Subject: Bench press for small metal shops

We sell machines to small shops that make brackets, hinges and tags. They want a pneumatic bench press for punching, riveting, marking and pressing in, because their hand presses tire people and the big presses cost too much. We expect to take 300 a year, at a works cost of no more than 2,400 euros each.

It should put 25 kN on the work from air at 6 bar. Tools meet the work at different heights, so full force must be there wherever contact comes, for 15 mm of travel. We need 80 mm of travel in all, and 280 mm between the table and the upper tool's seat. Die sets are up to 320 mm wide and 180 mm deep, and slugs up to 50 mm across must drop through the table. The operator must be able to set the force and read it. Shaped punches may turn no more than a quarter of a degree. Punches break through all day, at up to ten cycles a minute, and a shop can spare 300 normal litres of air a minute.

The bench space is 650 mm wide and 400 mm deep, with a shelf 1,250 mm above the bench. The bench carries 125 kg besides the tools. Dies are clamped by T-bolts for ISO 299 slots, size 10. Punches have 20 mm shanks, 40 mm long, to ISO 10242; upper tools weigh up to 15 kg.

Line air is 6 to 8 bar, wet and dirty. There is a 230 V socket. The press is worked by foot, and the tool must go back up when the foot lifts. Customers fit their own guards, so we need a connection for a guard switch. Away from the tools, no moving part may close on a finger (ISO 13854).

You would build it in a general machine shop with milling, turning, grinding, sawing, welding and sheet work. Foundries, forges, moulders, platers, heat treaters and electronics assemblers are within reach.

**Design reasoning**

**What the tools ask of the press**

1. *Loads.* Seal friction takes an estimated 6%, so 25 kN on the work needs 26.6 kN at the piston. Line air can reach 8 bar. I limit the regulator to 7 bar and size the parts for that. The other load case is break-through: the resistance vanishes and the drive runs on to its stop.

**Getting 25 kN out of 6 bar**

2. *Air over oil, not a plain air cylinder.* A plain cylinder needs 25,000 / 0.6 = 41,700 mm2, a bore of 230. At 80 travel it uses 3.3 litres each way, or 47 normal litres a cycle and 470 a minute; the shop has 300. A toggle saves air, but is strong only near one height, and our tools meet the work anywhere. So air on a reservoir pushes oil onto the working piston for a light, quick approach. Then an air piston drives a plunger into a seal, traps the oil and raises its pressure.

3. *Bores 63, 80 and 20.* The ratio is (80/20)² = 16, so 6 bar gives 96 bar of oil. On a 63 bore that is 9.6 x 3,117 = 29.9 kN, and about 28.1 kN at the work. A 22 plunger would give 79 bar and 23.2 kN at the work, which is too little.

4. *Booster stroke 225.* The last 208 of it act behind the seal and move the ram 208 x (20/63)² = 21 mm, or about 20 after the oil has given. The ram's full stroke is 100.

**Fitting the cylinder under a shelf**

5. *The plunger runs into the ram.* The ram is drilled 22 wide and 197 deep. With the ram 20 down and the booster at its end, the plunger stands 174 inside it. Without the pocket the press would be at least 174 taller, about 1,264, and would hit the shelf.

6. *The reservoir stands beside the booster.* On top, the 0.31 litres of approach oil would take 62 mm of an 80 bore, plus another cap, and need an outside oil pipe past the booster. Beside it, one aluminium middle block carries all three barrels, and the oil way is a drilling in it. A 5 mm choke there holds the ram to about 150 mm/s, to be tested.

7. *Four tie rods clamp the stack.* Oil pushes the middle block up through the booster barrel and top cap into the rods. At 7 bar this is 35 kN. Nuts at 35 N m give about 35 / (0.2 x 0.010) = 17.5 kN a rod, 70 kN in all; with poor lubrication (factor 0.27) it is still 52 kN, so the barrels stay shut. The working barrel is S355 with a 5 mm wall: 11.2 x 63 / 10 = 71 N/mm2 at 7 bar. The barrels that hold only air pressure are 6063 tube.

8. *Break-through.* Three polyurethane rings, each 8 thick, catch the booster piston. I estimate 41 J, which squeezes them by a quarter; this needs a test.

**Holding the force in line**

9. *Four columns, not a C-frame.* To reach the middle of a 300 deep table, a C-frame with two back plates 30 x 100 carries 30 kN at a lever of 200. Over 405 of height it leans 6,000,000 x 405 / (210,000 x 5,000,000) = 2.3 mrad, and its back weighs 19 kg. Four 40 mm columns weigh 16 kg over the same height and stand round the force, with 7.5 kN of pull each at 6 bar. A cast frame needs a pattern and large boring work, which 300 a year and the cost aim don't favour.

10. *Plates 470 x 300.* Columns on 410 x 240 leave 370 x 200 clear. The top plate is 30 thick. At 35 kN it sees 3,590,000 / 37,200 = 96 N/mm2 across its 52 bore, and as a simple beam it bends 0.35 mm; a 20 plate would bend 1.2 mm. The base is 35 thick, since it also carries T-slots 18 deep and a 56 slug hole. Turned shoulders on the columns set the plates 405 apart, so nothing needs adjusting.

**Keeping the punch square and fingers whole**

11. *A guide rod on an arm.* A round ram can turn. An arm clamped between ram and tool holder carries a rod 104 from the axis, which runs in a sintered bush. Play of 0.2 there lets the punch turn 0.11 degrees. The raised arm stops 25 below the top plate, the finger gap of ISO 13854.

12. *Ram 35, C45, hard chromed.* Its end bears on the arm over 497 mm2, at 60 N/mm2 from 6 bar and 70 from 7 bar.

**Air, foot and timers**

13. *Two 5/2 valves and two timers, with no ram sensor.* This serves the cost aim. The price is that the operator must set the delay so that boost starts after contact. Coil current passes through the stop loop and the pedal, so lifting the foot drops both valves and air lifts the ram. No relay bridges the pedal for a cycle, since the tool would then go on down without the foot. A socket on the controller takes the guard switch.

14. *Air set.* A filter-regulator with gauge cleans the wet line air and stays at 6 bar; a lubricator oils the valves. A second regulator, between the top cap and its hose, holds back the booster's air alone and so sets the force, about 5 kN a bar; it lets the air flow back freely. With one regulator for both, 5 kN on the work would leave 1 bar for the lift: 0.1 x 2,155 = 215 N, too little for 180 N of ram and die and about 200 N of friction. An oil gauge shows the pressure built up.

**Making 300 a year**

- Base, top plate, flange: S355 plate, milled; base and top plate ground. All fits of the top plate are bored in one set-up.
- Columns, ram, plunger, guide rod: C45, turned, ground, hard chromed. Shoulders and seats face the ends, so that the shafts grind clear.
- Working barrel: seamless S355 pipe, bored and honed. Other barrels: drawn 6063 tube. Each bore has a lead-in for the seals.
- Middle block, manifold, caps: 6061, machined from bar and anodised.
- Guide bush, seal retainer, plunger gland: CuSn12, turned.
- Guide arm, baffle, brackets, windows: laser cut; one bracket is bent.
- Controller case and cover: moulded ABS with 1 degree of draft. Two moulds at this volume must be spread over several years, and are the least certain cost.
- Bought: valves, air set, second regulator, gauges, seals, wear bands, fittings, pedal, switches, hoses, fasteners.

**Putting it together**

1. Screw the columns to the base; fit the top plate, washers and nuts.
2. On the bench, stack flange, guide bush, front head, working barrel, ram with piston, middle block, booster barrel, booster and top cap. Screw in the tie rods and tighten crosswise.
3. Add stay rod, baffle, reservoir barrel, cap and stay nut, then plugs, the second regulator and elbows.
4. Lower the cylinder into the top plate and fit four M14 screws.
5. Feed the guide rod up through its bush; clamp the arm with the tool holder.
6. Mount valves, air set and controller; lay hoses and cords.
7. Set the air set to 6 bar; fill, bleed and prove the force on a load cell.

**Against the brief**

Three changes called for below are still missing from the model that follows, and it can't be released without them: the two-channel stop circuit with its double valves, the check valve that holds the raised ram, and the longer ram that keeps the finger gap at 25 with all tolerances.

- Force: 28.1 kN at 6 bar by calculation; friction to be tested. 25 kN needs 5.3 bar in the booster, so with the line at 6 the two regulators may lose 0.6 together; their data must be checked for this.
- Full force over 15 mm: met, about 20 from any contact in the first 80 of the stroke, if the delay is long enough for the boost to start after it.
- Travel and opening: met, 100 for 80 and 321 for 280.
- Die sets and slugs: met, 370 x 200 between columns for 320 x 180; 56 hole for slugs of 50, which needs an opening in the bench below it.
- Force set and read: met, by the second regulator, and by the oil gauge at 2.9 kN on the work for each 10 bar. The least force is about 1.7 kN, with which the approach already presses: 0.6 x 3,117 = 1,870 N, less about 200 of friction.
- Punch turning: 0.11 degrees from play. Low in the stroke the guide rod also bends if the punch twists, so this is to be tested. About 2 N m would use up the rest of the 0.25, so the tools' twist must be worked out, and the rod made thicker if it is more.
- Ten cycles a minute: 13 expected with 1.0 s for the approach, 1.5 s for the boost and 2.0 s for the return; to be tested.
- Air: the pistons and oil sweep 2.7 litres, or 19 normal litres a cycle and 190 a minute. Dead spaces add some; to be metered against 300.
- Space: met, 557 wide without cords and pedal, 300 deep, 1,090 high, within 650, 400 and 1,250.
- Mass: 105 kg estimated, under 125; to be weighed.
- Tool fits: met, T-slot 10 and a 20 x 42 socket for shanks of 20 x 40.
- Tools of 15 kg: at any force the air set stays at 6 bar and lifts with 0.6 x 2,155 = 1,290 N, against 180 N of ram and die and about 200 N of friction. The grip of the two punch screws is to be tested.
- Supplies: a filter for the line air and a 230 V cord. Its plug has three flat pins, and the buyer must still say which sockets it has to fit.
- Return when the foot lifts, guard connection: met while all parts work, as the coils' current always passes through the pedal, and the lift doesn't depend on the force that is set. A single fault can still defeat both, since the stop loop has one channel.
- Finger gap: 25 drawn over the guide arm, the very least of ISO 13854. The tolerances between top plate and arm must be summed, and the ram made longer by as much, before this is met.
- Break-through all day: to be tested.
- Cost: not costed; prices and hours must be summed against 2,400 euros. Stock bar, tube and plate, catalogue seals and valves serve it; the second regulator works against it, and so will the double valves and safety relay.

Weak spots, all still open:

- There is no guard, two-hand control or emergency stop. The stop loop is one channel and no rated safety circuit, so users need closed tools with gaps under 6 mm, or a fixed guard. This need is missed. The loop must get two channels, a safety relay and an emergency stop, and monitored double valves must vent both the reservoir and the top cap; this adds cost, and the circuit and the valves' place are still to be worked out.
- Without air only seal friction holds the ram, and a heavy die creeps down. Tools are changed with the ram down or on a block. Holding the die up is a need that is missed. A check valve in the front head's port, opened by the approach air or by hand, must keep the lifting air under the raised piston when the line fails. Its place and its pilot hose are still to be worked out: the elbow in that port ends 78 from the axis, and the guide rod begins at 99. Ram and die, about 18 kg, need 180 / 2,155 = 0.08 N/mm2 of the 0.6 there; how long it holds them is to be tested.
- The holder stops 221 above the table, so low tools need a riser. An opening of 280 less 80 of travel would reach 200; the buyer must be asked whether tools that low are in use, and if so the columns must be shortened by 21.

design.py (build123d, millimetres) builds the pieces and their assembly, and ends with product, the parts list, where each made piece names the folder of its shop programs. Its other words: bodies: what moves as one, the first standing still; joins: how the copies of a body hold; joints: a tree, each at 0 in the pose drawn; stops: copies that meet at the end of a range; order: each copy with the way it comes from, and how far; show: about six seconds of the product at work; beside: lies by the product; yearly: how many are made in a year; spec: the ratings, loads, sizes and flows of such a product; drives: what moves each axis; tools: tool points with their payload; harnesses: wires and cables with their ends, holds and runs, cut to length; fills: oil, gas, sand, potting or vacuum in a vessel, not drawn. Part 1 of 4:

FILE: design.py
"""Four-column air-over-oil bench press: 30 kN at 6 bar, 100 mm stroke, of which 20 mm are power stroke."""

import math
from collections import namedtuple

from build123d import *


# ---- Threads and fits
Thread = namedtuple("Thread", "d pitch core clear")  # major diameter, pitch, tap drill, clearance drill
M2, M3, M4, M5 = Thread(2, 0.4, 1.6, 2.2), Thread(3, 0.5, 2.5, 3.4), Thread(4, 0.7, 3.3, 4.5), Thread(5, 0.8, 4.2, 5.5)
M6, M10 = Thread(6, 1, 5, 6.6), Thread(10, 1.5, 8.5, 10.5)
M12, M14, M16 = Thread(12, 1.75, 10.2, 13.5), Thread(14, 2, 12, 15.5), Thread(16, 2, 14, 17.5)
M20, M30, M30X2, M36 = Thread(20, 1.5, 18.5, 21), Thread(30, 1.5, 28.5, 31), Thread(30, 2, 28, 31), Thread(36, 1.5, 34.5, 37)
M6X05, M12X1 = Thread(6, 0.5, 5.5, 6.6), Thread(12, 1, 11, 12.2)
G18, G14 = Thread(9.728, 0.907, 8.8, 10), Thread(13.157, 1.337, 11.8, 13.7)  # ISO 228 G1/8 and G1/4
PORT_DEPTH = 12.5
RUN_OUT, PORT_RUN_OUT = 3, 1.6  # pitches of drilled hole under a blind thread
RUNNING = 0.05  # comes off a shaft that slides
LOCATING = 0.04  # comes off a spigot
CHROME_UM = 20
PLATED = RUNNING + 2 * CHROME_UM / 1000  # comes off a sliding shaft that is hard chromed
RELIEF = 3  # width of a thread's undercut or run-out
BROKEN_EDGE, FINE_EDGE, EDGE, THREAD_EDGE = 0.3, 0.5, 1, 1.2  # chamfers

# ---- Frame
PLATE_L, PLATE_W, PLATE_CORNER, PLATE_EDGE = 470, 300, 7, 1
BASE_T, DAYLIGHT, TOP_T = 35, 405, 30
TOP_UNDER = BASE_T + DAYLIGHT
DECK = TOP_UNDER + TOP_T  # upper face of the top plate
COLUMN_D, COLUMN_INSET = 40, 30
COLUMNS = [(sx * (PLATE_L / 2 - COLUMN_INSET), sy * (PLATE_W / 2 - COLUMN_INSET)) for sy in (-1, 1) for sx in (-1, 1)]
COLUMN_SEAT_D, COLUMN_SEAT_DEEP, COLUMN_FOOT, COLUMN_NECK, COLUMN_TAPPED = 32, 8, 7, 23, 34
COLUMN_PROUD, COLUMN_TIP_EDGE, COLUMN_SEAT_EDGE = 26, 1.5, 0.4
COLUMN_TOP = DAYLIGHT + TOP_T + COLUMN_PROUD
COLUMN_RELIEF_D, COLUMN_RELIEF = 27, 4
COLUMN_WASHER_D, COLUMN_WASHER_T = 56, 1.5
FOOT_SINK_D, FOOT_SINK = 26, 17  # for the screws under the base
SLOT_Y, SLOT_END = 44, 60
SLOT_THROAT, SLOT_HEAD_W, SLOT_HEAD_H, SLOT_FLOOR = 10, 17, 8, 18  # ISO 299 T-slot 10
SLUG_HOLE_D, SLUG_HOLE_EDGE = 56, 2
EYE_X = 223  # M12 holes for bolts from the bench, and for eyes that lift the base alone; the whole press is slung under its top plate
RATING_L, RATING_W, RATING_T, RATING_CORNER, RATING_AT = 80, 40, 0.46, 2, (-114, -102)

# ---- Booster cylinder, from the flange up
FLANGE_W, FLANGE_L, FLANGE_T, FLANGE_CORNER = 96, 154, 20, 2
FLANGE_SCREWS = [(x, y) for y in (-64, 64) for x in (-33.5, 33.5)]
HEAD_W, HEAD_CORNER = 94, 3
HEAD_T, WORK_BARREL_L, BLOCK_T, TOP_BARREL_L, CAP_T = 30, 165, 30, 306, 22
HEAD_Z = DECK + FLANGE_T
WORK_BARREL_Z = HEAD_Z + HEAD_T
BLOCK_Z = WORK_BARREL_Z + WORK_BARREL_L
TOP_BARREL_Z = BLOCK_Z + BLOCK_T
CAP_Z = TOP_BARREL_Z + TOP_BARREL_L
CAP_TOP = CAP_Z + CAP_T
WORK_BORE, WORK_BARREL_D = 63, 73
BOOST_BORE, BOOST_BARREL_D = 80, 86
TANK_BORE, TANK_D, TANK_Y = 63, 69, 82
TAIL_W, TAIL_END, TAIL_ROOT = 74, 118, 6.5  # the middle block's tail under the reservoir
STAY_NUT_FLATS, STAY_NUT_H, STAY_NUT_BEVEL = 19.05, 17, 1  # 3/4 inch hexagon bar
TIE_PITCH = 75
TIES = [(sx * TIE_PITCH / 2, sy * TIE_PITCH / 2) for sy in (-1, 1) for sx in (-1, 1)]
TIE_D, TIE_HOLE = 11.112, 12  # 7/16 inch bar, so that its ends can be turned to a full M10
TIE_SCREWED, TIE_PROUD, TIE_THREAD = 18, 24, 30
TIE_Z = HEAD_Z - TIE_SCREWED
TIE_L = CAP_TOP + TIE_PROUD - TIE_Z
TIE_WASHER_D, TIE_WASHER_T = 18, 1.6
LOCK_WASHER_BORE, LOCK_WASHER_D, LOCK_WASHER_T = 10.2, 18.1, 2.2
DOME_NUT_H, DOME_NUT_TAPPED = 25, 15
BARREL_LEAD, SEAL_LEAD, LEAD_ANGLE = 2, 1.5, 20  # lead-ins for the seals
AIR_DRILL, CROSSING = 8, 2  # a drilling goes this far past the axis of the one that it meets

# Inside the cylinder
SPIGOT_H, SPIGOT_LEAD = 10, 1
CORD, CORD_GROOVE_W, CORD_GROOVE_DEEP = 3, 4, 2.5  # O-rings of the spigots, squeezed by 17%
THIN_CORD, THIN_GROOVE_W, THIN_GROOVE_DEEP = 2, 2.65, 1.6  # squeezed by 20%
CUP_WALL, CUP_H, CUP_GROOVE = 5, 7, 8  # U-cups of the pistons and the ram
BAND_T, BAND_W = 1.5, 8
PISTON_GAP, PISTON_EDGE = 0.4, 0.8  # the gap is on the diameter; the wear band carries the piston
RAM_D, RAM_FLATS, RAM_FLATS_H, RAM_FLATS_ROOT, STROKE = 35, 32, 14, 0.8, 100
WORK_PISTON_Z = WORK_BARREL_Z + SPIGOT_H + STROKE
WORK_PISTON_H = BLOCK_Z - SPIGOT_H - WORK_PISTON_Z
WORK_GROOVES = (5, 18.5, 32)  # air cup, wear band, oil cup
WORK_DISH_D, WORK_DISH = 54, 1.5  # lets the oil over the whole piston at its upper stop
RAM_SOCKET, RAM_UPPER_THREAD = 12, 30
POCKET_D, POCKET_DEPTH = 22, 197  # takes the plunger
PinHoles = namedtuple("PinHoles", "apart d deep")  # for pin spanners
PISTON_PINS, RETAINER_PINS = PinHoles(42, 4, 5), PinHoles(27.5, 3, 4)
BUSH_D, BUSH_NOSE, BUSH_COLLAR_D, BUSH_COLLAR_H = 52, 35, 58, 8
BUSH_SEAT_H = BUSH_COLLAR_H + 0.15  # the tie rods clamp the head onto the flange, and never the collar
WIPER_D, WIPER_MOUTH_D, WIPER_H, WIPER_AT, ROD_CUP_AT = 43, 38, 5, 2, 10  # from the bush's lower end
HEAD_ROOM_D = 44
PLUNGER_D, PLUNGER_LEAD, PLUNGER_TAPPED, BOOST_STROKE = 20, 3, 22, 225
PLUNGER_CUP_D, PLUNGER_CUP_H, PLUNGER_CUP_GROOVE, BACKUP_T = 28, 5, 6, 1.5
LAND_D, GALLERY_D = 20.2, 24
RETAINER_Z, GALLERY_Z, GALLERY_TOP = 3, 14, 22  # heights in the middle block
OIL_WAY_Z, OIL_DROP_D, OIL_DROP_Y = 17.5, 11, 63
OIL_CHOKE_D, OIL_CHOKE_Y = 5, 28  # holds the ram to about 150 mm/s down and 120 up
SENSE_D, SENSE_CROSS_D, SENSE_R = 4, 3, 24  # drillings to the gauge and the bleed plug
RETURN_AIR_X, BOOST_AIR_X, BOOST_AIR_D = -31, -20.5, 12
RETAINER_H, RETAINER_BORE, RETAINER_NOSE_D, RETAINER_NOSE, RETAINER_TAPPED = 12.5, 21, 33.5, 6, 10.5  # both M36 taps go over two pitches past what is screwed in
GLAND_D, GLAND_FLATS, GLAND_FLATS_H, GLAND_H = 50, 46, 13, 20
GLAND_THREAD, GLAND_TAPPED, GLAND_LAND, GLAND_RELIEF = 10, 13.5, 1.6, 2  # the land carries the O-ring
GLAND_PILOT_D, GLAND_PILOT = 34, 2.2  # centres the plunger on the high-pressure seal
GLAND_GAP = 0.2  # under the nose, so that the head seats
GLAND_NOSE = BLOCK_T + SPIGOT_H - GALLERY_TOP - GLAND_GAP
GLAND_Z = TOP_BARREL_Z + SPIGOT_H
CLIP_BORE, CLIP_GROOVE_D, CLIP_T, CLIP_GROOVE_W, SEAL_WASHER_T, SEAL_WASHER_AT = 35, 37, 1.5, 1.6, 1.5, 13.5
BUMPER_D, BUMPER_BORE, BUMPER_T, BUMPER_SEAT_D, BUMPER_SUNK = 48, 34, 5, 48.4, 2
BUFFER_D, BUFFER_BORE, BUFFER_T, BUFFER_GAP, BUFFERS = 72, 52, 8, 12, 3
GLAND_ROOM = 4  # in the booster piston, so that the buffers can give by a third before it meets the gland
BOOST_PISTON_Z = GLAND_Z + BUFFERS * BUFFER_T + BOOST_STROKE
BOOST_PISTON_H = CAP_Z - SPIGOT_H - (BUMPER_T - BUMPER_SUNK) - BOOST_PISTON_Z
BOOST_GROOVES = (2.5, 13, 23.5)  # lower cup, wear band, upper cup
PLUNGER_SOCKET, PLUNGER_SCREW_SEAT, PLUNGER_SCREW_SINK_D = 14, 20, 20
PLUNGER_Z = BLOCK_Z + GALLERY_TOP - PLUNGER_LEAD - 1  # its tip; the lead stays under the gland's oil seal when the bumper gives
PLUNGER_L = BOOST_PISTON_Z + PLUNGER_SOCKET - PLUNGER_Z
STAY_NUT_LAND_D, STAY_NUT_LAND, STAY_NUT_TAIL_D, STAY_NUT_L = 16, 20, 14, 62  # from under its head
TANK_VENT_D, TANK_VENT_AT, FILL_Y = 6, 38, 22
STAY_SCREWED, STAY_TAPPED, STAY_THREAD = 14, 18, 36
STAY_Z = GLAND_Z - STAY_SCREWED
STAY_L = CAP_TOP - STAY_NUT_L + STAY_SCREWED - STAY_Z
LEVEL_DRILL, LEVEL_IN, CAP_FLAT_X = 6, 16.5, 32.5  # the sight tube's drillings rise this far behind its ports
BAFFLE_D, BAFFLE_T = 56, 1.9

# ---- Tool holder and the guide that keeps it from turning
FINGER_GAP = 25  # stays open between the raised guide arm and the top plate, ISO 13854
ARM_T, ARM_END_D, ARM_SCREW_L = 7.5, 22, 10
RAM_Z = TOP_UNDER - FINGER_GAP  # the ram's lower end
ARM_Z = RAM_Z - ARM_T
RAM_BODY = WORK_PISTON_Z + RAM_SOCKET - RAM_Z
HOLDER_D, HOLDER_Z = 44, 356
HOLDER_H = ARM_Z - HOLDER_Z
NECK_D, NECK_L, HOLDER_STUD_L = 22, 13, 34  # from the holder's shoulder
NECK_PLAY = 0.15  # lets the thread centre the holder, and the guide rod place the arm
RAM_PILOT, RAM_TAPPED = 6.5, 30
SHANK_D, SHANK_L, SHANK_ROOM = 20, 40, 2  # ISO 10242 punch shank 20; it ends short of the floor, so that the punch bears on the holder's face
HOOK_D, HOOK_DEEP, HOOK_Z = 5, 6, 24  # for the hook spanner that tightens the holder
PUNCH_SCREW_Z, PUNCH_SCREW_L = 12, 25
PUNCH_SCREW_IN, PUNCH_SCREW_OUT = 13, 13  # turns from the shank until the head seats, and until the screw is out
GUIDE_X, GUIDE_D, GUIDE_L = -104, 9.525, 197  # cold-drawn 3/8 inch bar
GUIDE_PLAY = 0.2  # takes up what the rod's two bores stray from each other; the punch can turn a tenth of a degree
GUIDE_GROUND_D = GUIDE_D - GUIDE_PLAY - 2 * CHROME_UM / 1000
GUIDE_SEAT_D, GUIDE_SEAT, GUIDE_TAPPED = 9.4, 2.5, 13
GUIDE_SCREW_L, GUIDE_SCREW_HEAD = 16, 11.2  # ISO 10642 M5
GUIDE_BUSH_D, GUIDE_BUSH_L, GUIDE_BUSH_TIGHT, GUIDE_HOLE_D = 15.875, 15.875, 0.05, 12  # bush 3/8 x 5/8 x 5/8 inch, sold oversize

# ---- Fittings and gauges
ELBOW_FLATS, ELBOW_HEX_H, ELBOW_H, ELBOW_REACH, ELBOW_WALL = 17, 9, 22, 26, 4.5
STUD_L, ORIFICE, HOSE_INSERT, SWIVEL_D = 8, 5.6, 15, 9
HOSE_D, SUPPLY_HOSE_D = 8, 10
STRAIGHT_FLATS, STRAIGHT_H = 15, 18
SILENCER_L = 31
FORCE_W, FORCE_NECK, FORCE_L, FORCE_KNOB_X = 40, 6, 46, 40  # the booster's own regulator
THROTTLE_L, NEEDLE_KNOB_Z, NEEDLE_KNOB_H, NEEDLE_TAPPED, NEEDLE_TURNS = 20, 23, 7, 8, 4
NEEDLE_POINT_ANGLE, NEEDLE_POINT_L = 60, 4  # the cone that opens the throttle's seat
BondedSeal = namedtuple("BondedSeal", "bore web d t lip")
PLUG_SEAL, SCREW_SEAL = BondedSeal(13.74, 16.2, 20.57, 2.03, 0.3), BondedSeal(10.7, 12.61, 16, 1.5, 0.22)  # G1/4, M10
Gauge = namedtuple("Gauge", "d depth neck thread screws")
OIL_GAUGE, AIR_GAUGE = Gauge(65, 27, 15, G14, [(side * 4.5, -14) for side in (-1, 1)]), Gauge(50, 21, 10, G18, [])
DIAL_SUNK, DIAL_T, DIAL_SWEEP, DIAL_SCREW_L = 6, 0.6, 270, 3
OIL_DIAL_Z = OIL_GAUGE.neck + OIL_GAUGE.depth - DIAL_SUNK

# ---- Manifold and valves
MANIFOLD_X, MANIFOLD_L, MANIFOLD_W, MANIFOLD_H = -163, 84, 76, 27
LEDGE_H, PAD_W = 19, 62
SUPPLY_Z, EXHAUST_Z = 15, 11
MANIFOLD_SCREWS = [(x, y) for y in (-11, 11) for x in (-35, 35)]
MANIFOLD_SINK_D, MANIFOLD_SINK = 8, 4.5
VALVE_PITCH = 28
VALVES = (-VALVE_PITCH / 2, VALVE_PITCH / 2)  # boost, approach
VALVE_W, VALVE_L, VALVE_H = 27, 66, 40
VALVE_SCREWS, VALVE_SCREW_SUNK, VALVE_SCREW_TAPPED = [(-10, -26.5), (10, 26.5)], 2, 7
PORT_STEP, VALVE_PORT_D = 11, 7  # exhaust, work, supply, return and exhaust follow at this step
PAD_PORTS = (-2 * PORT_STEP, 0, 2 * PORT_STEP)
GALLERIES = list(zip(PAD_PORTS, (EXHAUST_Z, SUPPLY_Z, EXHAUST_Z)))
PARTED_GALLERY, PARTED_DEPTH = GALLERIES[-1], (MANIFOLD_L - VALVE_PITCH + VALVE_PORT_D) / 2
SPOOL_D, SPOOL_NECK_D, SPOOL_TRAVEL, SPOOL_ROOM_D = 12, 7, 5.5, 16
SPOOL_LANDS = [(-38, -31.5), (-23.5, -20.5), (-7, 1.5), (15, 18), (26, 30)]
GASKET_T, GASKET_FITTED, GASKET_PORT_D, GASKET_CORNER = 1, 0.85, 8, 1
VALVE_Z = DECK + MANIFOLD_H + GASKET_FITTED
END_COVER_L, PILOT_L = 7, 26
COIL_W, COIL_L, COIL_H, COIL_Z = 22, 35, 30, 9
COIL_FRONT = -VALVE_L / 2 - PILOT_L - COIL_L
COIL_PLUG_L, COIL_PLUG_H, COIL_GLAND_L, COIL_GLAND_Z = 30, 27, 12, 59

# ---- Air service unit on the top plate's left end
AIR_X, AIR_Z = -268, 421  # its pipe
REGULATOR_Y, LUBRICATOR_Y = 22, -52
JOINER_Y = (REGULATOR_Y + LUBRICATOR_Y) / 2
AIR_BODY_W, AIR_BODY_L, AIR_BODY_TOP, DOME_H = 46, 48, 14, 16
COLLAR_D, COLLAR_TOP, COLLAR_BOTTOM = 64, -12, -30
GUARD_D, GUARD_L, GUARD_WALL = 53, 92, 1.5
BOWL_D, BOWL_WALL = 48, 2.5
BONNET_H, RING_NUT_H, KNOB_Z, KNOB_D, KNOB_H, KNOB_STEM_D = 10, 5, 36, 30, 26, 22
SLEEVE_D, SLEEVE_L, SLEEVE_TRAVEL, SHUT_STEM_D, SHUT_HEX_L = 30, 36, 12, 18, 8  # the slide valve behind the regulator
SHUT_L = SLEEVE_L + SLEEVE_TRAVEL + 2 * SHUT_HEX_L
SHEET_T = 6.35  # 1/4 inch plate for both brackets
HANGER_W, HANGER_H, HANGER_TONGUE_W, HANGER_SCREW_PITCH, HANGER_Z = 70, 18, 32, 44, 455
HANGER_CORNER, HANGER_WASHER_T = 3, 1.6
JOINER_SCREW_PITCH = 16
HANGER_DROP = HANGER_Z - AIR_Z
HANGER_HOLES = [(M6, [(side * HANGER_SCREW_PITCH / 2, 0) for side in (-1, 1)]), (M5, [(0, side * JOINER_SCREW_PITCH / 2 - HANGER_DROP) for side in (-1, 1)])]

# ---- Controller; u runs to the right, v upward, and depth from the seam toward the operator
CONTROL_W, CONTROL_H, CONTROL_CORNER, COVER_DEEP, CASE_DEEP, COVER_BEVEL = 113, 181, 8, 27, 43, 4.5
CONTROL_X, CONTROL_Y, CONTROL_Z = 156.5, -35, 562
WALL, DRAFT, PIN_DRAFT, ROOT_R, FLOOR_R = 2, 1, 0.6, 0.6, 1
LIP_H, LIP_PLAY, LIP_ROOT, RIB_T, RIB_H, RIB_ROOT = 2, 0.2, 0.5, 1, 6, 0.5
DIGIT_PITCH, DIGIT_W, DIGIT_H, DIGIT_T = 13.5, 12.6, 19, 8
COUNT_V, TIME_V, LAMP_V, KEY_V = 52.5, 24, 5, -62
WINDOWS = [(0, COUNT_V, 5), (-2 * DIGIT_PITCH, TIME_V, 1), (DIGIT_PITCH, TIME_V, 3)]  # u, v, digits
DIGITS = [(u + (k - (n - 1) / 2) * DIGIT_PITCH, v) for u, v, n in WINDOWS for k in range(n)]
WINDOW_H, WINDOW_CORNER = 18, 0.8
LAMPS = [(k * DIGIT_PITCH, LAMP_V) for k in (-2.5, -1.5, -0.5, 0.5, 2.5)]
LAMP_D, LAMP_HOLE = 3, 3.5
KEY_PITCH, KEY_W, KEY_H, KEY_CORNER, KEY_RAISED, KEY_FLANK, KEY_TRAVEL = 16.5, 13, 11, 2, 0.4, 60, 0.25
KEYS = [(k * KEY_PITCH, KEY_V) for k in range(-2, 3)]
FILM_W, FILM_H, FILM_CORNER, FILM_T, FILM_SUNK, FILM_PLAY = 96, 164, 3, 0.254, 0.3, 0.3  # polyester of 10 mil
FILM_Z = COVER_DEEP - FILM_SUNK
# Inside and behind the controller
PANE_T, PANE_LAP, PANE_PLAY = 1, 2, 0.3
PANES = [*[(u, v, n * DIGIT_PITCH, WINDOW_H) for u, v, n in WINDOWS], (0, LAMP_V, 2 * LAMPS[-1][0] + LAMP_HOLE, LAMP_HOLE)]  # u, v, and what it covers
KEY_HOLE_W, KEY_HOLE_H, KEY_CLEAR = 14, 16, 0.2  # the film spans these holes; it is too soft to hold a switch down
BOARD_T, BOARD_HOLE, BOARD_CORNER, LEG_HOLE = 1.6, 3.2, 2, 1
TACT_W, TACT_H, TACT_BODY_H, TACT_BUTTON_D = 6, 13, 3.5, 3.5  # the keys' switches; heights over the board
TACT_PITCH, TACT_LEG_W, TACT_LEG_L = (6.5, 4.5), 0.7, 3.5
DISPLAY_FACE = FILM_Z + KEY_RAISED - KEY_CLEAR - TACT_H
DISPLAY_W, DISPLAY_H = 94, 136
DISPLAY_SCREWS = [(-42, 63), (42, 63), (-42, -48), (0, -48), (42, -48)]
POWER_W, POWER_H, POWER_V, POWER_POST = 96, 78, 27, 8.5
POWER_BACK = -CASE_DEEP + WALL + POWER_POST
POWER_HOLES = [(u, v) for v in (-24, 34) for u in (-43, 43)]
POWER_SCREWS = [(u, POWER_V + v) for u, v in POWER_HOLES]
CASE_SCREWS = [(u, v) for v in (-73, 73) for u in (-29, 29)]  # a driver reaches the lower ones past the column nut
BOSS_D, PILOT_D, PILOT_SUNK, WELL_D = 5.8, 2.3, 0.6, 7  # the pilots reach into the wall, against sink marks
GRIPS = {"boost": (-36, -48), "approach": (-36, -64), "pedal": (-36, -32), "mains": (36, -64)}  # 24 V on the left, the mains on the right
GRIP_HOLE, GRIP_FLATS, GRIP_HEAD_D, GRIP_HEAD, GRIP_TAIL = 10, 9, 13, 5.6, 8.4
Cable = namedtuple("Cable", "d mm2")
THIN_CABLE, MAINS_CABLE = Cable(4, 0.25), Cable(5, 0.5)
ROCKER_AT, ROCKER_CUT, ROCKER_TABS, ROCKER_DEEP = (36, -44), (19.2, 13), 7, 17
LOOP_AT, LOOP_ON_POWER = (0, 76), (3, 41)  # GX12 socket of the stop loop, and its header on the power board
LOOP_BACK, LOOP_FACE, LOOP_FRONT, LOOP_BORE, LOOP_CUP, LOOP_PIN_D, LOOP_PITCH = 6.5, 1, 9.5, 9.6, 3.5, 1, 5.4
LOOP_RING_D, LOOP_SCREWED, LOOP_COLLAR, LOOP_PLUG_END, LOOP_PLUG_BORE, LOOP_SLEEVE_D = 15, 5, 1.5, 26, 7.9, 1.7
LOOP_PIN_KEY, LOOP_SLEEVE = (-4, -1), (LOOP_FACE + 0.5, LOOP_FRONT + LOOP_COLLAR)  # from z to z
LOOP_PINS = [(side * LOOP_PITCH / 2, 0) for side in (-1, 1)]
TERMINALS = {"boost": -33, "approach": -21, "pedal": -9, "bond": 2, "mains": 28}  # u, along the power board's lower edge
TERMINAL_V = POWER_V - POWER_H / 2 + 6
LINK_ON_POWER, LINK_ON_DISPLAY = (-28, 60), (-24.5, -12)  # sockets of the cable between the boards
STAND_W, STAND_H, STAND_FOOT, STAND_BEND, STAND_CORNER = 48, 159, 45, 10, 4
STAND_FOOT_HOLES = [(x, 28) for x in (-15, 15)]
BACK_SCREWS = [(u, v) for v in (-40, 61) for u in (-18, 18)]  # the upper ones lie beside the towers, where the back is stiff
STAND_THREADS = [(u, 0, CONTROL_Z + v - DECK) for u, v in BACK_SCREWS]
EARTH_V, EARTH_SLOT_W, EARTH_SLOT_RISE, EARTH_STUD_L, EARTH_RING_T, EARTH_WASHER_T = -72, 14, 14, 20, 0.8, 0.5
EARTH_ON_STAND = (0, 0, CONTROL_Z + EARTH_V - DECK)
CASE_BACK_Y = CONTROL_Y + CASE_DEEP

# ---- Blind threads in the top plate
MANIFOLD_TAPS = [(MANIFOLD_X + x, y) for x, y in MANIFOLD_SCREWS]
STAND_TAPS = [(CONTROL_X + x, CASE_BACK_Y + y) for x, y in STAND_FOOT_HOLES]
DECK_TAPS = [(M4, 10, MANIFOLD_TAPS), (M5, 12, STAND_TAPS)]  # thread, depth, places
HANGER_TAPS = [(-PLATE_L / 2, JOINER_Y + side * HANGER_SCREW_PITCH / 2, HANGER_Z - TOP_UNDER) for side in (-1, 1)]
HANGER_TAPPED = 14

# ---- Pedal, mains plug and cords
PEDAL_X, PEDAL_Y, PEDAL_TURN = 286, -117, -3
PEDAL_W, PEDAL_L, PEDAL_H, PEDAL_FOOT_H, PEDAL_SKIRT = 62, 98, 30, 7, 13
PEDAL_PIN_Y, PEDAL_PIN_Z, PEDAL_PIN_D, PEDAL_SWING = 41, 22, 4, 5
PEDAL_CORD_Y, PEDAL_CORD_Z = 55, 12
PEDAL_PLATE_W, PEDAL_PLATE_L, PEDAL_PLATE_T, PEDAL_PLATE_Y = 35, 17, 0.4, 36
MAINS_PLUG_X, MAINS_PLUG_Y, MAINS_PLUG_TURN = 360, -147, -30
MAINS_PLUG_D, MAINS_PLUG_T, MAINS_PLUG_REACH = 30, 16, 29
HANK, HANK_R, HANK_TAPE = Vector(238, 45, 209), 20, 6  # the spare cord, folded, and taped round its waist
MOUNT_W, MOUNT_H = 19, 4.5  # the coil cords' tie mount

# ---- Ratings
AIR_BAR = 6  # the regulator ends at 7 bar, or 35 kN, where the tie rods still clamp the barrels with 52 at the least
OIL_BAR = AIR_BAR * (BOOST_BORE / PLUNGER_D) ** 2
PRESS_FORCE = round(OIL_BAR / 10 * math.pi / 4 * WORK_BORE**2, -2)
WORK_FORCE = round(0.94 * PRESS_FORCE, -2)  # what the seals' friction leaves for the work
APPROACH_FORCE, BOOST_FORCE = (round(AIR_BAR / 10 * math.pi / 4 * d**2, -1) for d in (WORK_BORE, BOOST_BORE))
SEAL_DRAG = 200  # of either piston under air alone
POWER_STROKE = 20  # the last 208 of the booster's stroke, times (20 / 63) squared, less what the oil gives

ABOVE = (Align.CENTER, Align.CENTER, Align.MIN)
BELOW = (Align.CENTER, Align.CENTER, Align.MAX)
UP, DOWN, LEFT, RIGHT, FRONT, REAR = (0, 0, 1), (0, 0, -1), (-1, 0, 0), (1, 0, 0), (0, -1, 0), (0, 1, 0)


# ---- Features that many pieces share


def profile(*points):
    """A half section in (radius, z), to be revolved about Z."""
    with BuildSketch(Plane.XZ) as section:
        Polygon(*points, align=None)
    return section.sketch


def facing(at, way, aim=None):
    """A place whose z points along way, and whose x along aim."""
    return Plane(origin=at, x_dir=aim, z_dir=way).location


def round_bar(d, z0, z1, mode=Mode.ADD):
    with Locations((0, 0, min(z0, z1))):
        Cylinder(d / 2, abs(z1 - z0), align=ABOVE, mode=mode)


def bore(d, z0, z1):
    round_bar(d, z0, z1, Mode.SUBTRACT)


def lead_width(length):
    """How much a seal's lead-in of this length opens, a side."""
    return length * math.tan(math.radians(LEAD_ANGLE))


def lead_in(d, z, way, width, length=None):
    """Opens the mouth of a bore that starts at z and runs along way."""
    with Locations(facing((0, 0, z), way)):
        Cone(d / 2 + width, d / 2, length or width, align=ABOVE, mode=Mode.SUBTRACT)


def groove(inner, outer, z, width, y=0):
    with BuildSketch(Plane.XY.offset(z)) as ring:
        with Locations((0, y)):
            Circle(outer / 2)
            Circle(inner / 2, mode=Mode.SUBTRACT)
    extrude(ring.sketch, width, mode=Mode.SUBTRACT)


def drill(at, way, d, depth):
    """A hole that ends in the point of a 118 degree drill."""
    hole = Solid.revolve(profile((0, 0), (d / 2, 0), (d / 2, depth), (0, depth + 0.3 * d)).face(), 360, Axis.Z)
    add(facing(at, way) * hole, mode=Mode.SUBTRACT)


def tap(at, way, thread, depth, run_out=RUN_OUT):
    """A blind tapped hole, drilled run_out pitches deeper than its thread."""
    drill(at, way, thread.core, depth + run_out * thread.pitch)
    with Locations(facing(at, way)):
        bore(thread.d, 0, depth)


def port(at, way):
    """ISO 228 G1/4 port."""
    tap(at, way, G14, PORT_DEPTH, PORT_RUN_OUT)


def spigot(barrel_bore, z, way, y=0):
    """Centres a barrel, and carries the O-ring that seals it."""
    r, end = (barrel_bore - LOCATING) / 2, z + way * SPIGOT_H
    outline = profile((0, z), (r, z), (r, end - way * SPIGOT_LEAD), (r - SPIGOT_LEAD, end), (0, end))
    revolve(Pos(0, y) * outline, Axis((0, y, 0), UP))
    groove(barrel_bore - 2 * CORD_GROOVE_DEEP, barrel_bore + 1, (z + end - CORD_GROOVE_W) / 2, CORD_GROOVE_W, y)


def head_blank(thickness):
    """The square of the cylinder's heads, with the holes of the tie rods."""
    with BuildPart() as blank:
        Box(HEAD_W, HEAD_W, thickness, align=ABOVE)
        chamfer(blank.edges().filter_by(Axis.Z), HEAD_CORNER)
        with Locations(*TIES):
            bore(TIE_HOLE, 0, thickness)
    return blank.part


def hexagon(flats, z0, z1):
    """A hexagon with its corners turned off."""
    r, bevel = flats / 2, flats * 0.06
    with BuildPart() as prism:
        with BuildSketch(Plane.XY.offset(z0)):
            RegularPolygon(r, 6, major_radius=False)
        extrude(amount=z1 - z0)
        revolve(profile((0, z0), (0.96 * r, z0), (1.17 * r, z0 + bevel), (1.17 * r, z1 - bevel), (0.96 * r, z1), (0, z1)), Axis.Z, mode=Mode.INTERSECT)
    add(prism.part)


def hexagon_socket(flats, top, depth):
    with BuildSketch(Plane.XY.offset(top)) as socket:
        RegularPolygon(flats / 2, 6, major_radius=False)
    extrude(socket.sketch, -depth, mode=Mode.SUBTRACT)


def spanner_flats(flats, z0, z1):
    with Locations(*[(0, side * flats, z0) for side in (-1, 1)]):
        Box(flats, flats, z1 - z0, align=ABOVE, mode=Mode.SUBTRACT)


def pin_holes(pins, z, way):
    for side in (-1, 1):
        drill((side * pins.apart / 2, 0, z), way, pins.d, pins.deep)


def piston_grooves(barrel_bore, places):
    """Two U-cups, heels together, with a wear band between them."""
    lower, band, upper = places
    for z in (lower, upper):
        groove(barrel_bore - 2 * CUP_WALL, barrel_bore, z, CUP_GROOVE)
    groove(barrel_bore - 2 * BAND_T, barrel_bore, band, BAND_W)


def drafted_post(d, root, tip, mode=Mode.ADD, draft=DRAFT):
    """A moulded post or core pin, d across at its tip."""
    with Locations(facing((0, 0, root), (0, 0, tip - root))):
        Cone(d / 2 + abs(tip - root) * math.tan(math.radians(draft)), d / 2, abs(tip - root), align=ABOVE, mode=mode)


def pilot_holes(places, mouth, floor):
    """Moulded holes for tapping screws, left by core pins with rounded tips."""
    with BuildPart() as pin:
        drafted_post(PILOT_D, mouth, floor, draft=PIN_DRAFT)
        fillet(pin.edges().filter_by(GeomType.CIRCLE).sort_by(SortBy.RADIUS)[0], ROOT_R)
    with Locations(*places):
        add(pin.part, mode=Mode.SUBTRACT)


def round_roots(piece, places, z, ring=-1):
    """Blends the posts or wells at these places into the moulded face at z; ring counts the circles there from the middle."""
    circles = piece.edges().filter_by(GeomType.CIRCLE).filter_by_position(Axis.Z, z - 0.1, z + 0.1)
    fillet([circles.filter_by(lambda edge: (edge.arc_center - (*place, z)).length < 0.1).sort_by(SortBy.RADIUS)[ring] for place in places], ROOT_R)


# ---- Frame


def plate_blank(thickness):
    with BuildPart() as plate:
        with BuildSketch():
            RectangleRounded(PLATE_L, PLATE_W, PLATE_CORNER)
        extrude(amount=thickness)
        chamfer(plate.edges().filter_by(Plane.XY), PLATE_EDGE)
    return plate.part


def make_base():
    slot_centres = PLATE_L / 2 - SLOT_END
    slots = [(sx * (SLOT_END + SLOT_THROAT / 2 + slot_centres / 2), sy * SLOT_Y) for sx in (-1, 1) for sy in (-1, 1)]
    with BuildPart() as base:
        add(plate_blank(BASE_T))
        with Locations((0, 0, BASE_T)):
            CounterSinkHole(SLUG_HOLE_D / 2, SLUG_HOLE_D / 2 + SLUG_HOLE_EDGE, counter_sink_angle=90)
        for width, height in ((SLOT_THROAT, SLOT_FLOOR), (SLOT_HEAD_W, SLOT_HEAD_H)):  # ISO 299 T-slot 10, open to the ends
            with BuildSketch(Plane.XY.offset(BASE_T - SLOT_FLOOR)):
                with Locations(*slots):
                    SlotCenterToCenter(slot_centres, width)
            extrude(amount=height, mode=Mode.SUBTRACT)
        with Locations(*COLUMNS):
            bore(COLUMN_SEAT_D, BASE_T - COLUMN_SEAT_DEEP, BASE_T)
            lead_in(COLUMN_SEAT_D, BASE_T, DOWN, FINE_EDGE)
            bore(M16.clear, 0, BASE_T)
            bore(FOOT_SINK_D, 0, FOOT_SINK)
        with Locations((-EYE_X, 0), (EYE_X, 0)):
            bore(M12.d, 0, BASE_T)
    return base.part


def make_top_plate():
    with BuildPart() as plate:
        add(plate_blank(TOP_T))
        bore(BUSH_D, 0, TOP_T)  # locates the cylinder by its guide bush
        lead_in(BUSH_D, TOP_T, DOWN, EDGE)
        with Locations(*COLUMNS):
            bore(COLUMN_SEAT_D, 0, TOP_T)
            lead_in(COLUMN_SEAT_D, 0, UP, FINE_EDGE)
        with Locations(*FLANGE_SCREWS):
            bore(M14.d, 0, TOP_T)
        with Locations((GUIDE_X, 0)):
            bore(GUIDE_HOLE_D, 0, TOP_T)
            bore(GUIDE_BUSH_D, TOP_T - GUIDE_BUSH_L, TOP_T)
            lead_in(GUIDE_BUSH_D, TOP_T, DOWN, FINE_EDGE)
        for thread, depth, places in DECK_TAPS:
            for x, y in places:
                tap((x, y, TOP_T), DOWN, thread, depth)
        for at in HANGER_TAPS:
            tap(at, RIGHT, M6, HANGER_TAPPED)
    return plate.part


def make_column():
    """z = 0 is the shoulder that stands on the base."""
    with BuildPart() as column:
        round_bar(COLUMN_SEAT_D - LOCATING, -COLUMN_FOOT, DAYLIGHT + COLUMN_NECK)
        chamfer(column.edges().filter_by(GeomType.CIRCLE), COLUMN_SEAT_EDGE)
        round_bar(COLUMN_D, 0, DAYLIGHT)
        round_bar(M30X2.d, DAYLIGHT, COLUMN_TOP)
        chamfer(column.edges().group_by(Axis.Z)[-1], COLUMN_TIP_EDGE)
        groove(COLUMN_RELIEF_D, COLUMN_D, DAYLIGHT + COLUMN_NECK, COLUMN_RELIEF)
        tap((0, 0, -COLUMN_FOOT), UP, M16, COLUMN_TAPPED)
    return column.part


def make_rating_plate():
    with BuildPart() as plate:
        with BuildSketch():
            RectangleRounded(RATING_L, RATING_W, RATING_CORNER)
        extrude(amount=RATING_T)
    return plate.part


# ---- Working cylinder


def make_flange():
    with BuildPart() as flange:
        Box(FLANGE_W, FLANGE_L, FLANGE_T, align=ABOVE)
        fillet(flange.edges().filter_by(Axis.Z), FLANGE_CORNER)
        chamfer(flange.edges().group_by(Axis.Z)[-1], PLATE_EDGE)
        bore(BUSH_D, 0, FLANGE_T)
        lead_in(BUSH_D, FLANGE_T, DOWN, FINE_EDGE)
        with Locations(*FLANGE_SCREWS):
            bore(M14.clear, 0, FLANGE_T)
        with Locations(*TIES):
            bore(M10.d, 0, FLANGE_T)
    return flange.part


def make_front_head():
    with BuildPart() as head:
        add(head_blank(HEAD_T))
        spigot(WORK_BORE, HEAD_T, 1)
        bore(HEAD_ROOM_D, 0, HEAD_T + SPIGOT_H)  # return air rises round the ram
        bore(BUSH_COLLAR_D, 0, BUSH_SEAT_H)
        lead_in(BUSH_COLLAR_D, 0, UP, lead_width(SEAL_LEAD), SEAL_LEAD)
        port((-HEAD_W / 2, 0, HEAD_T / 2), RIGHT)
        drill((-HEAD_W / 2, 0, HEAD_T / 2), RIGHT, AIR_DRILL, (HEAD_W - RAM_D) / 2)
    return head.part


def make_guide_bush():
    """z = 0 is the collar's underside, which lies on the flange"""
    with BuildPart() as bush:
        round_bar(BUSH_D - LOCATING, -BUSH_NOSE, 0)
        round_bar(BUSH_COLLAR_D - LOCATING, 0, BUSH_COLLAR_H)
        bore(RAM_D, -BUSH_NOSE, BUSH_COLLAR_H)
        bore(WIPER_MOUTH_D, -BUSH_NOSE, WIPER_AT - BUSH_NOSE)
        rims = bush.edges().filter_by(GeomType.CIRCLE).group_by(Axis.Z)
        chamfer(rims[0] + rims[-1], FINE_EDGE)
        bore(WIPER_D, WIPER_AT - BUSH_NOSE, WIPER_AT + WIPER_H - BUSH_NOSE)
        bore(RAM_D + 2 * CUP_WALL, ROD_CUP_AT - BUSH_NOSE, ROD_CUP_AT + CUP_GROOVE - BUSH_NOSE)
        groove(BUSH_COLLAR_D - 2 * CORD_GROOVE_DEEP, BUSH_COLLAR_D, (BUSH_COLLAR_H - CORD_GROOVE_W) / 2, CORD_GROOVE_W)
    return bush.part


def barrel_inside(inner, length):
    """A barrel's bore in (radius, z), with a lead-in for the seals at each end."""
    r = inner / 2
    mouth = r + lead_width(BARREL_LEAD)
    return [(mouth, 0), (r, BARREL_LEAD), (r, length - BARREL_LEAD), (mouth, length)]


def barrel(inner, outer, length):
    with BuildPart() as tube:
        revolve(profile((outer / 2, 0), (outer / 2, length), *reversed(barrel_inside(inner, length))), Axis.Z)
    return tube.part


def make_working_barrel():
    return barrel(WORK_BORE, WORK_BARREL_D, WORK_BARREL_L)


def make_ram():
    """z = 0 is the end that bears on the guide arm, with 60 N/mm2 at full force"""
    top, r = RAM_BODY + RAM_UPPER_THREAD, (RAM_D - PLATED) / 2
    shoulder = r - lead_width(SEAL_LEAD)
    with BuildPart() as ram:
        revolve(profile((0, 0), (shoulder, 0), (r, SEAL_LEAD), (r, RAM_BODY - SEAL_LEAD), (shoulder, RAM_BODY), (0, RAM_BODY)), Axis.Z)
        round_bar(M30.d, RAM_BODY, top)
        chamfer(ram.edges().filter_by(GeomType.CIRCLE).group_by(Axis.Z)[-1], THREAD_EDGE)
        with Locations((0, 0, RAM_BODY + RELIEF / 2)):
            Torus(M30.d / 2, RELIEF / 2, mode=Mode.SUBTRACT)
        drill((0, 0, top), DOWN, POCKET_D, POCKET_DEPTH)
        tap((0, 0, 0), UP, M20, RAM_TAPPED)
        bore(NECK_D, 0, RAM_PILOT)
        lead_in(NECK_D, 0, UP, BROKEN_EDGE)
        with BuildSketch(Plane.YZ):  # spanner flats
            with Locations(*[(side * RAM_FLATS, RELIEF + RAM_FLATS_H / 2) for side in (-1, 1)]):
                RectangleRounded(RAM_FLATS, RAM_FLATS_H, RAM_FLATS_ROOT)
        extrude(amount=RAM_D, both=True, mode=Mode.SUBTRACT)
    return ram.part


def make_working_piston():
    """Oil above, return air below; its thread is locked on the ram with anaerobic compound"""
    with BuildPart() as piston:
        round_bar(WORK_BORE - PISTON_GAP, 0, WORK_PISTON_H)
        bore(M30.d, 0, WORK_PISTON_H)
        bore(RAM_D, 0, RAM_SOCKET)
        bore(WORK_DISH_D, WORK_PISTON_H - WORK_DISH, WORK_PISTON_H)
        rims = piston.edges().filter_by(GeomType.CIRCLE).group_by(Axis.Z)
        chamfer(rims[0] + rims[-1], PISTON_EDGE)
        bore(RAM_D + 2 * THIN_GROOVE_DEEP, (RAM_SOCKET - THIN_GROOVE_W) / 2, (RAM_SOCKET + THIN_GROOVE_W) / 2)
        piston_grooves(WORK_BORE, WORK_GROOVES)
        pin_holes(PISTON_PINS, WORK_PISTON_H - WORK_DISH, DOWN)
    return piston.part


def make_tool_holder():
    """Its stud goes through the guide arm into the ram."""
    with BuildPart() as holder:
        round_bar(HOLDER_D, 0, HOLDER_H)
        bore(SHANK_D, 0, SHANK_L + SHANK_ROOM)
        rims = holder.edges().filter_by(GeomType.CIRCLE).group_by(Axis.Z)
        chamfer(rims[0] + rims[-1], EDGE)
        for d, length, edge in ((NECK_D - NECK_PLAY, NECK_L, FINE_EDGE), (M20.d, HOLDER_STUD_L, THREAD_EDGE)):
            round_bar(d, HOLDER_H, HOLDER_H + length)
            chamfer(holder.edges().group_by(Axis.Z)[-1], edge)
        with Locations((0, 0, HOLDER_H + NECK_L + RELIEF / 2)):
            Torus(M20.d / 2, RELIEF / 2, mode=Mode.SUBTRACT)
        with Locations(*[facing((0, 0, PUNCH_SCREW_Z), way) for way in (FRONT, RIGHT)]):
            bore(M6.d, 0, HOLDER_D)
        drill((0, HOLDER_D / 2, HOOK_Z), FRONT, HOOK_D, HOOK_DEEP)
    return holder.part


def make_guide_arm():
    """Clamped between the ram and the tool holder, and locked on the holder's neck by a set screw.
    The guide rod stands in a blind seat, and a screw from below draws it down"""
    hub, end = HOLDER_D / 2, ARM_END_D / 2
    lean = math.asin((hub - end) / -GUIDE_X)
    back, across = math.sin(lean), math.cos(lean)
    with BuildPart() as arm:
        with BuildSketch():
            Polygon((-hub * back, -hub * across), (-hub * back, hub * across), (GUIDE_X - end * back, end * across), (GUIDE_X - end * back, -end * across), align=None)
            Circle(hub)
            Circle(NECK_D / 2, mode=Mode.SUBTRACT)
            with Locations((GUIDE_X, 0)):
                Circle(end)
        extrude(amount=ARM_T)
        with Locations((GUIDE_X, 0)):
            bore(GUIDE_SEAT_D, ARM_T - GUIDE_SEAT, ARM_T)
        with Locations(facing((GUIDE_X, 0, 0), DOWN)):
            CounterSinkHole(M5.clear / 2, GUIDE_SCREW_HEAD / 2, counter_sink_angle=90)
        with Locations(facing((0, 0, ARM_T / 2), REAR)):
            bore(M4.d, 0, HOLDER_D)
    return arm.part


def make_guide_rod():
    with BuildPart() as rod:
        round_bar(GUIDE_GROUND_D, 0, GUIDE_L)
        chamfer(rod.edges().group_by(Axis.Z)[-1], EDGE)
        chamfer(rod.edges().group_by(Axis.Z)[0], BROKEN_EDGE)
        tap((0, 0, 0), UP, M5, GUIDE_TAPPED)
    return rod.part


# ---- Middle block, booster and reservoir


def make_middle_block():
    """z = 0 is the face that the working barrel bears on."""
    top, middle = BLOCK_T + SPIGOT_H, BLOCK_T / 2
    with BuildPart() as block:
        add(head_blank(BLOCK_T))
        with Locations((0, HEAD_W / 2)):
            Box(TAIL_W, TAIL_END - HEAD_W / 2, BLOCK_T, align=(Align.CENTER, Align.MIN, Align.MIN))
        chamfer(block.edges().filter_by(Axis.Z).group_by(Axis.Y)[-1], EDGE)
        fillet([block.edges().filter_by(Axis.Z).sort_by_distance((side * TAIL_W / 2, HEAD_W / 2, middle))[0] for side in (-1, 1)], TAIL_ROOT)
        spigot(WORK_BORE, 0, -1)
        spigot(BOOST_BORE, BLOCK_T, 1)
        spigot(TANK_BORE, BLOCK_T, 1, TANK_Y)
        # On the axis, from below: retainer, high-pressure seal, land, oil gallery, plunger gland and its O-ring
        bore(M36.d, -SPIGOT_H, RETAINER_TAPPED - SPIGOT_H)
        bore(M36.core, -SPIGOT_H, RETAINER_Z)
        bore(PLUNGER_CUP_D, RETAINER_Z, RETAINER_Z + PLUNGER_CUP_GROOVE + BACKUP_T)
        lead_in(PLUNGER_CUP_D, RETAINER_Z, UP, FINE_EDGE)
        bore(LAND_D, 0, GALLERY_Z)
        bore(GALLERY_D, GALLERY_Z, GALLERY_TOP)
        bore(GLAND_PILOT_D, GALLERY_TOP, top)
        bore(M36.core, GALLERY_TOP + GLAND_PILOT, top)
        bore(M36.d, top - GLAND_TAPPED, top)
        bore(M36.d + 2 * THIN_GROOVE_W, top - THIN_GROOVE_DEEP, top)
        # Oil from the reservoir through the choke to the gallery; the drain plug closes the drilling
        port((0, TAIL_END, OIL_WAY_Z), FRONT)
        drill((0, TAIL_END, OIL_WAY_Z), FRONT, G14.core, TAIL_END - OIL_CHOKE_Y)
        drill((0, OIL_CHOKE_Y, OIL_WAY_Z), FRONT, OIL_CHOKE_D, OIL_CHOKE_Y - GALLERY_D / 4)
        drill((0, OIL_DROP_Y, top), DOWN, OIL_DROP_D, top - OIL_WAY_Z)
        with Locations((0, TANK_Y)):
            bore(M10.d, OIL_WAY_Z, top)
        # The sight tube has a drilling of its own, where the oil stands still
        port((TAIL_W / 2, TANK_Y, middle), LEFT)
        drill((TAIL_W / 2 - LEVEL_IN, TANK_Y, top), DOWN, LEVEL_DRILL, top - middle + CROSSING)
        # Air under the booster piston
        port((-HEAD_W / 2, 0, middle), RIGHT)
        drill((RETURN_AIR_X, 0, top), DOWN, AIR_DRILL, top - middle + CROSSING)
        # Working pressure to the gauge in front, and to the bleed plug on the right
        for side in (Vector(FRONT), Vector(RIGHT)):
            mouth = side * (HEAD_W / 2) + (0, 0, middle)
            port(mouth, -side)
            drill(mouth, -side, SENSE_CROSS_D, HEAD_W / 2 - SENSE_R)
            drill(side * SENSE_R - (0, 0, SPIGOT_H), UP, SENSE_D, SPIGOT_H + middle + CROSSING)
    return block.part


def make_seal_retainer():
    """Holds the high-pressure seal from below; z = 0 is the end that seats"""
    with BuildPart() as retainer:
        round_bar(M36.d, -RETAINER_H, -RETAINER_NOSE)
        chamfer(retainer.edges().filter_by(GeomType.CIRCLE), EDGE)
        round_bar(RETAINER_NOSE_D, -RETAINER_H, 0)
        bore(RETAINER_BORE, -RETAINER_H, 0)
        pin_holes(RETAINER_PINS, -RETAINER_H, UP)
    return retainer.part


def make_plunger_gland():
    """Guides the plunger between an oil seal and an air seal; z = 0 is the head's underside"""
    with BuildPart() as gland:
        round_bar(M36.d, -GLAND_THREAD, 0)
        round_bar(GLAND_D, 0, GLAND_H)
        ends = gland.edges().filter_by(GeomType.CIRCLE).group_by(Axis.Z)
        chamfer(ends[0] + ends[-1], EDGE)
        round_bar(GLAND_PILOT_D - LOCATING, -GLAND_NOSE, 0)
        chamfer(gland.edges().group_by(Axis.Z)[0], FINE_EDGE)
        groove(GLAND_PILOT_D, M36.d, -GLAND_LAND - GLAND_RELIEF, GLAND_RELIEF)
        bore(PLUNGER_D, -GLAND_NOSE, GLAND_H)
        bore(PLUNGER_CUP_D, -GLAND_NOSE, PLUNGER_CUP_GROOVE - GLAND_NOSE)
        bore(PLUNGER_CUP_D, SEAL_WASHER_AT - PLUNGER_CUP_GROOVE, GLAND_H)
        bore(CLIP_BORE, SEAL_WASHER_AT, GLAND_H)
        bore(CLIP_GROOVE_D, SEAL_WASHER_AT + SEAL_WASHER_T, SEAL_WASHER_AT + SEAL_WASHER_T + CLIP_GROOVE_W)  # DIN 472
        spanner_flats(GLAND_FLATS, GLAND_H - GLAND_FLATS_H, GLAND_H)
    return gland.part


def make_plunger():
    """z = 0 is the tip, whose lead opens the high-pressure seal"""
    r = (PLUNGER_D - PLATED) / 2
    tip = r - lead_width(PLUNGER_LEAD)
    with BuildPart() as plunger:
        revolve(profile((0, 0), (tip, 0), (r, PLUNGER_LEAD), (r, PLUNGER_L), (0, PLUNGER_L)), Axis.Z)
        chamfer(plunger.edges().filter_by(GeomType.CIRCLE).group_by(Axis.Z)[-1], FINE_EDGE)
        tap((0, 0, PLUNGER_L), DOWN, M10, PLUNGER_TAPPED)
    return plunger.part

def make_booster_piston():
    """Air on both sides"""
    with BuildPart() as piston:
        round_bar(BOOST_BORE - PISTON_GAP, 0, BOOST_PISTON_H)
        chamfer(piston.edges().filter_by(GeomType.CIRCLE), PISTON_EDGE)
        piston_grooves(BOOST_BORE, BOOST_GROOVES)
        bore(BUFFER_BORE, 0, GLAND_ROOM)
        bore(BUMPER_SEAT_D, BOOST_PISTON_H - BUMPER_SUNK, BOOST_PISTON_H)
        bore(PLUNGER_D, 0, PLUNGER_SOCKET)
        bore(M10.clear, 0, BOOST_PISTON_H)
        bore(PLUNGER_SCREW_SINK_D, PLUNGER_SCREW_SEAT, BOOST_PISTON_H)
    return piston.part


def flat_ring(inner, outer, thickness):
    with BuildPart() as ring:
        with BuildSketch():
            Circle(outer / 2)
            Circle(inner / 2, mode=Mode.SUBTRACT)
        extrude(amount=thickness)
    return ring.part


def make_bumper():
    """Softens the end of the booster's return"""
    return flat_ring(BUMPER_BORE, BUMPER_D, BUMPER_T)


def make_buffer():
    """A stack of these round the gland catches the booster when a punch breaks through: 41 J squeeze it by a quarter.
    The gap lies over the air drilling"""
    with BuildPart() as buffer:
        with BuildSketch():
            Circle(BUFFER_D / 2)
            Circle(BUFFER_BORE / 2, mode=Mode.SUBTRACT)
            Rectangle(BUFFER_D, BUFFER_GAP, align=(Align.MAX, Align.CENTER), mode=Mode.SUBTRACT)
        extrude(amount=BUFFER_T)
    return buffer.part


def make_booster_barrel():
    return barrel(BOOST_BORE, BOOST_BARREL_D, TOP_BARREL_L)


def make_top_cap():
    mouth = (-HEAD_W / 2, 0, CAP_T / 2)
    with BuildPart() as cap:
        add(head_blank(CAP_T))
        spigot(BOOST_BORE, 0, -1)
        port(mouth, RIGHT)
        drill(mouth, RIGHT, AIR_DRILL, HEAD_W / 2 + BOOST_AIR_X)
        drill((BOOST_AIR_X, 0, -SPIGOT_H), UP, BOOST_AIR_D, SPIGOT_H + CAP_T / 2 + CROSSING)  # opens on both sides of the bumper
    return cap.part


def make_reservoir_barrel():
    return barrel(TANK_BORE, TANK_D, TOP_BARREL_L)


def make_reservoir_cap():
    """The stay nut goes through its middle; the filler lies behind it, and the sight tube's port on the right"""
    middle = CAP_T / 2
    with BuildPart() as cap:
        round_bar(TANK_D, 0, CAP_T)
        chamfer(cap.edges().group_by(Axis.Z)[-1], EDGE)
        split(bisect_by=Plane.YZ.offset(CAP_FLAT_X), keep=Keep.BOTTOM)
        spigot(TANK_BORE, 0, -1)
        bore(STAY_NUT_LAND_D, -SPIGOT_H, CAP_T)
        lead_in(STAY_NUT_LAND_D, CAP_T, DOWN, FINE_EDGE)
        bore(STAY_NUT_LAND_D + 2 * THIN_GROOVE_DEEP, middle - THIN_GROOVE_W / 2, middle + THIN_GROOVE_W / 2)
        port((0, FILL_Y, CAP_T), DOWN)
        with Locations((0, FILL_Y)):
            bore(AIR_DRILL, -SPIGOT_H, CAP_T)
        port((CAP_FLAT_X, 0, middle), LEFT)
        drill((CAP_FLAT_X - LEVEL_IN, 0, -SPIGOT_H), UP, LEVEL_DRILL, SPIGOT_H + middle + CROSSING)
    return cap.part


def stay_nut_shank():
    """In (radius, z), from the tip to the head; the vent passes the cap's O-ring without touching it."""
    tail, land = STAY_NUT_TAIL_D / 2, (STAY_NUT_LAND_D - LOCATING) / 2
    lead = (land - tail) / lead_width(1)
    return [(tail - FINE_EDGE, -STAY_NUT_L), (tail, FINE_EDGE - STAY_NUT_L), (tail, -STAY_NUT_LAND - lead), (land, -STAY_NUT_LAND), (land, 0)]
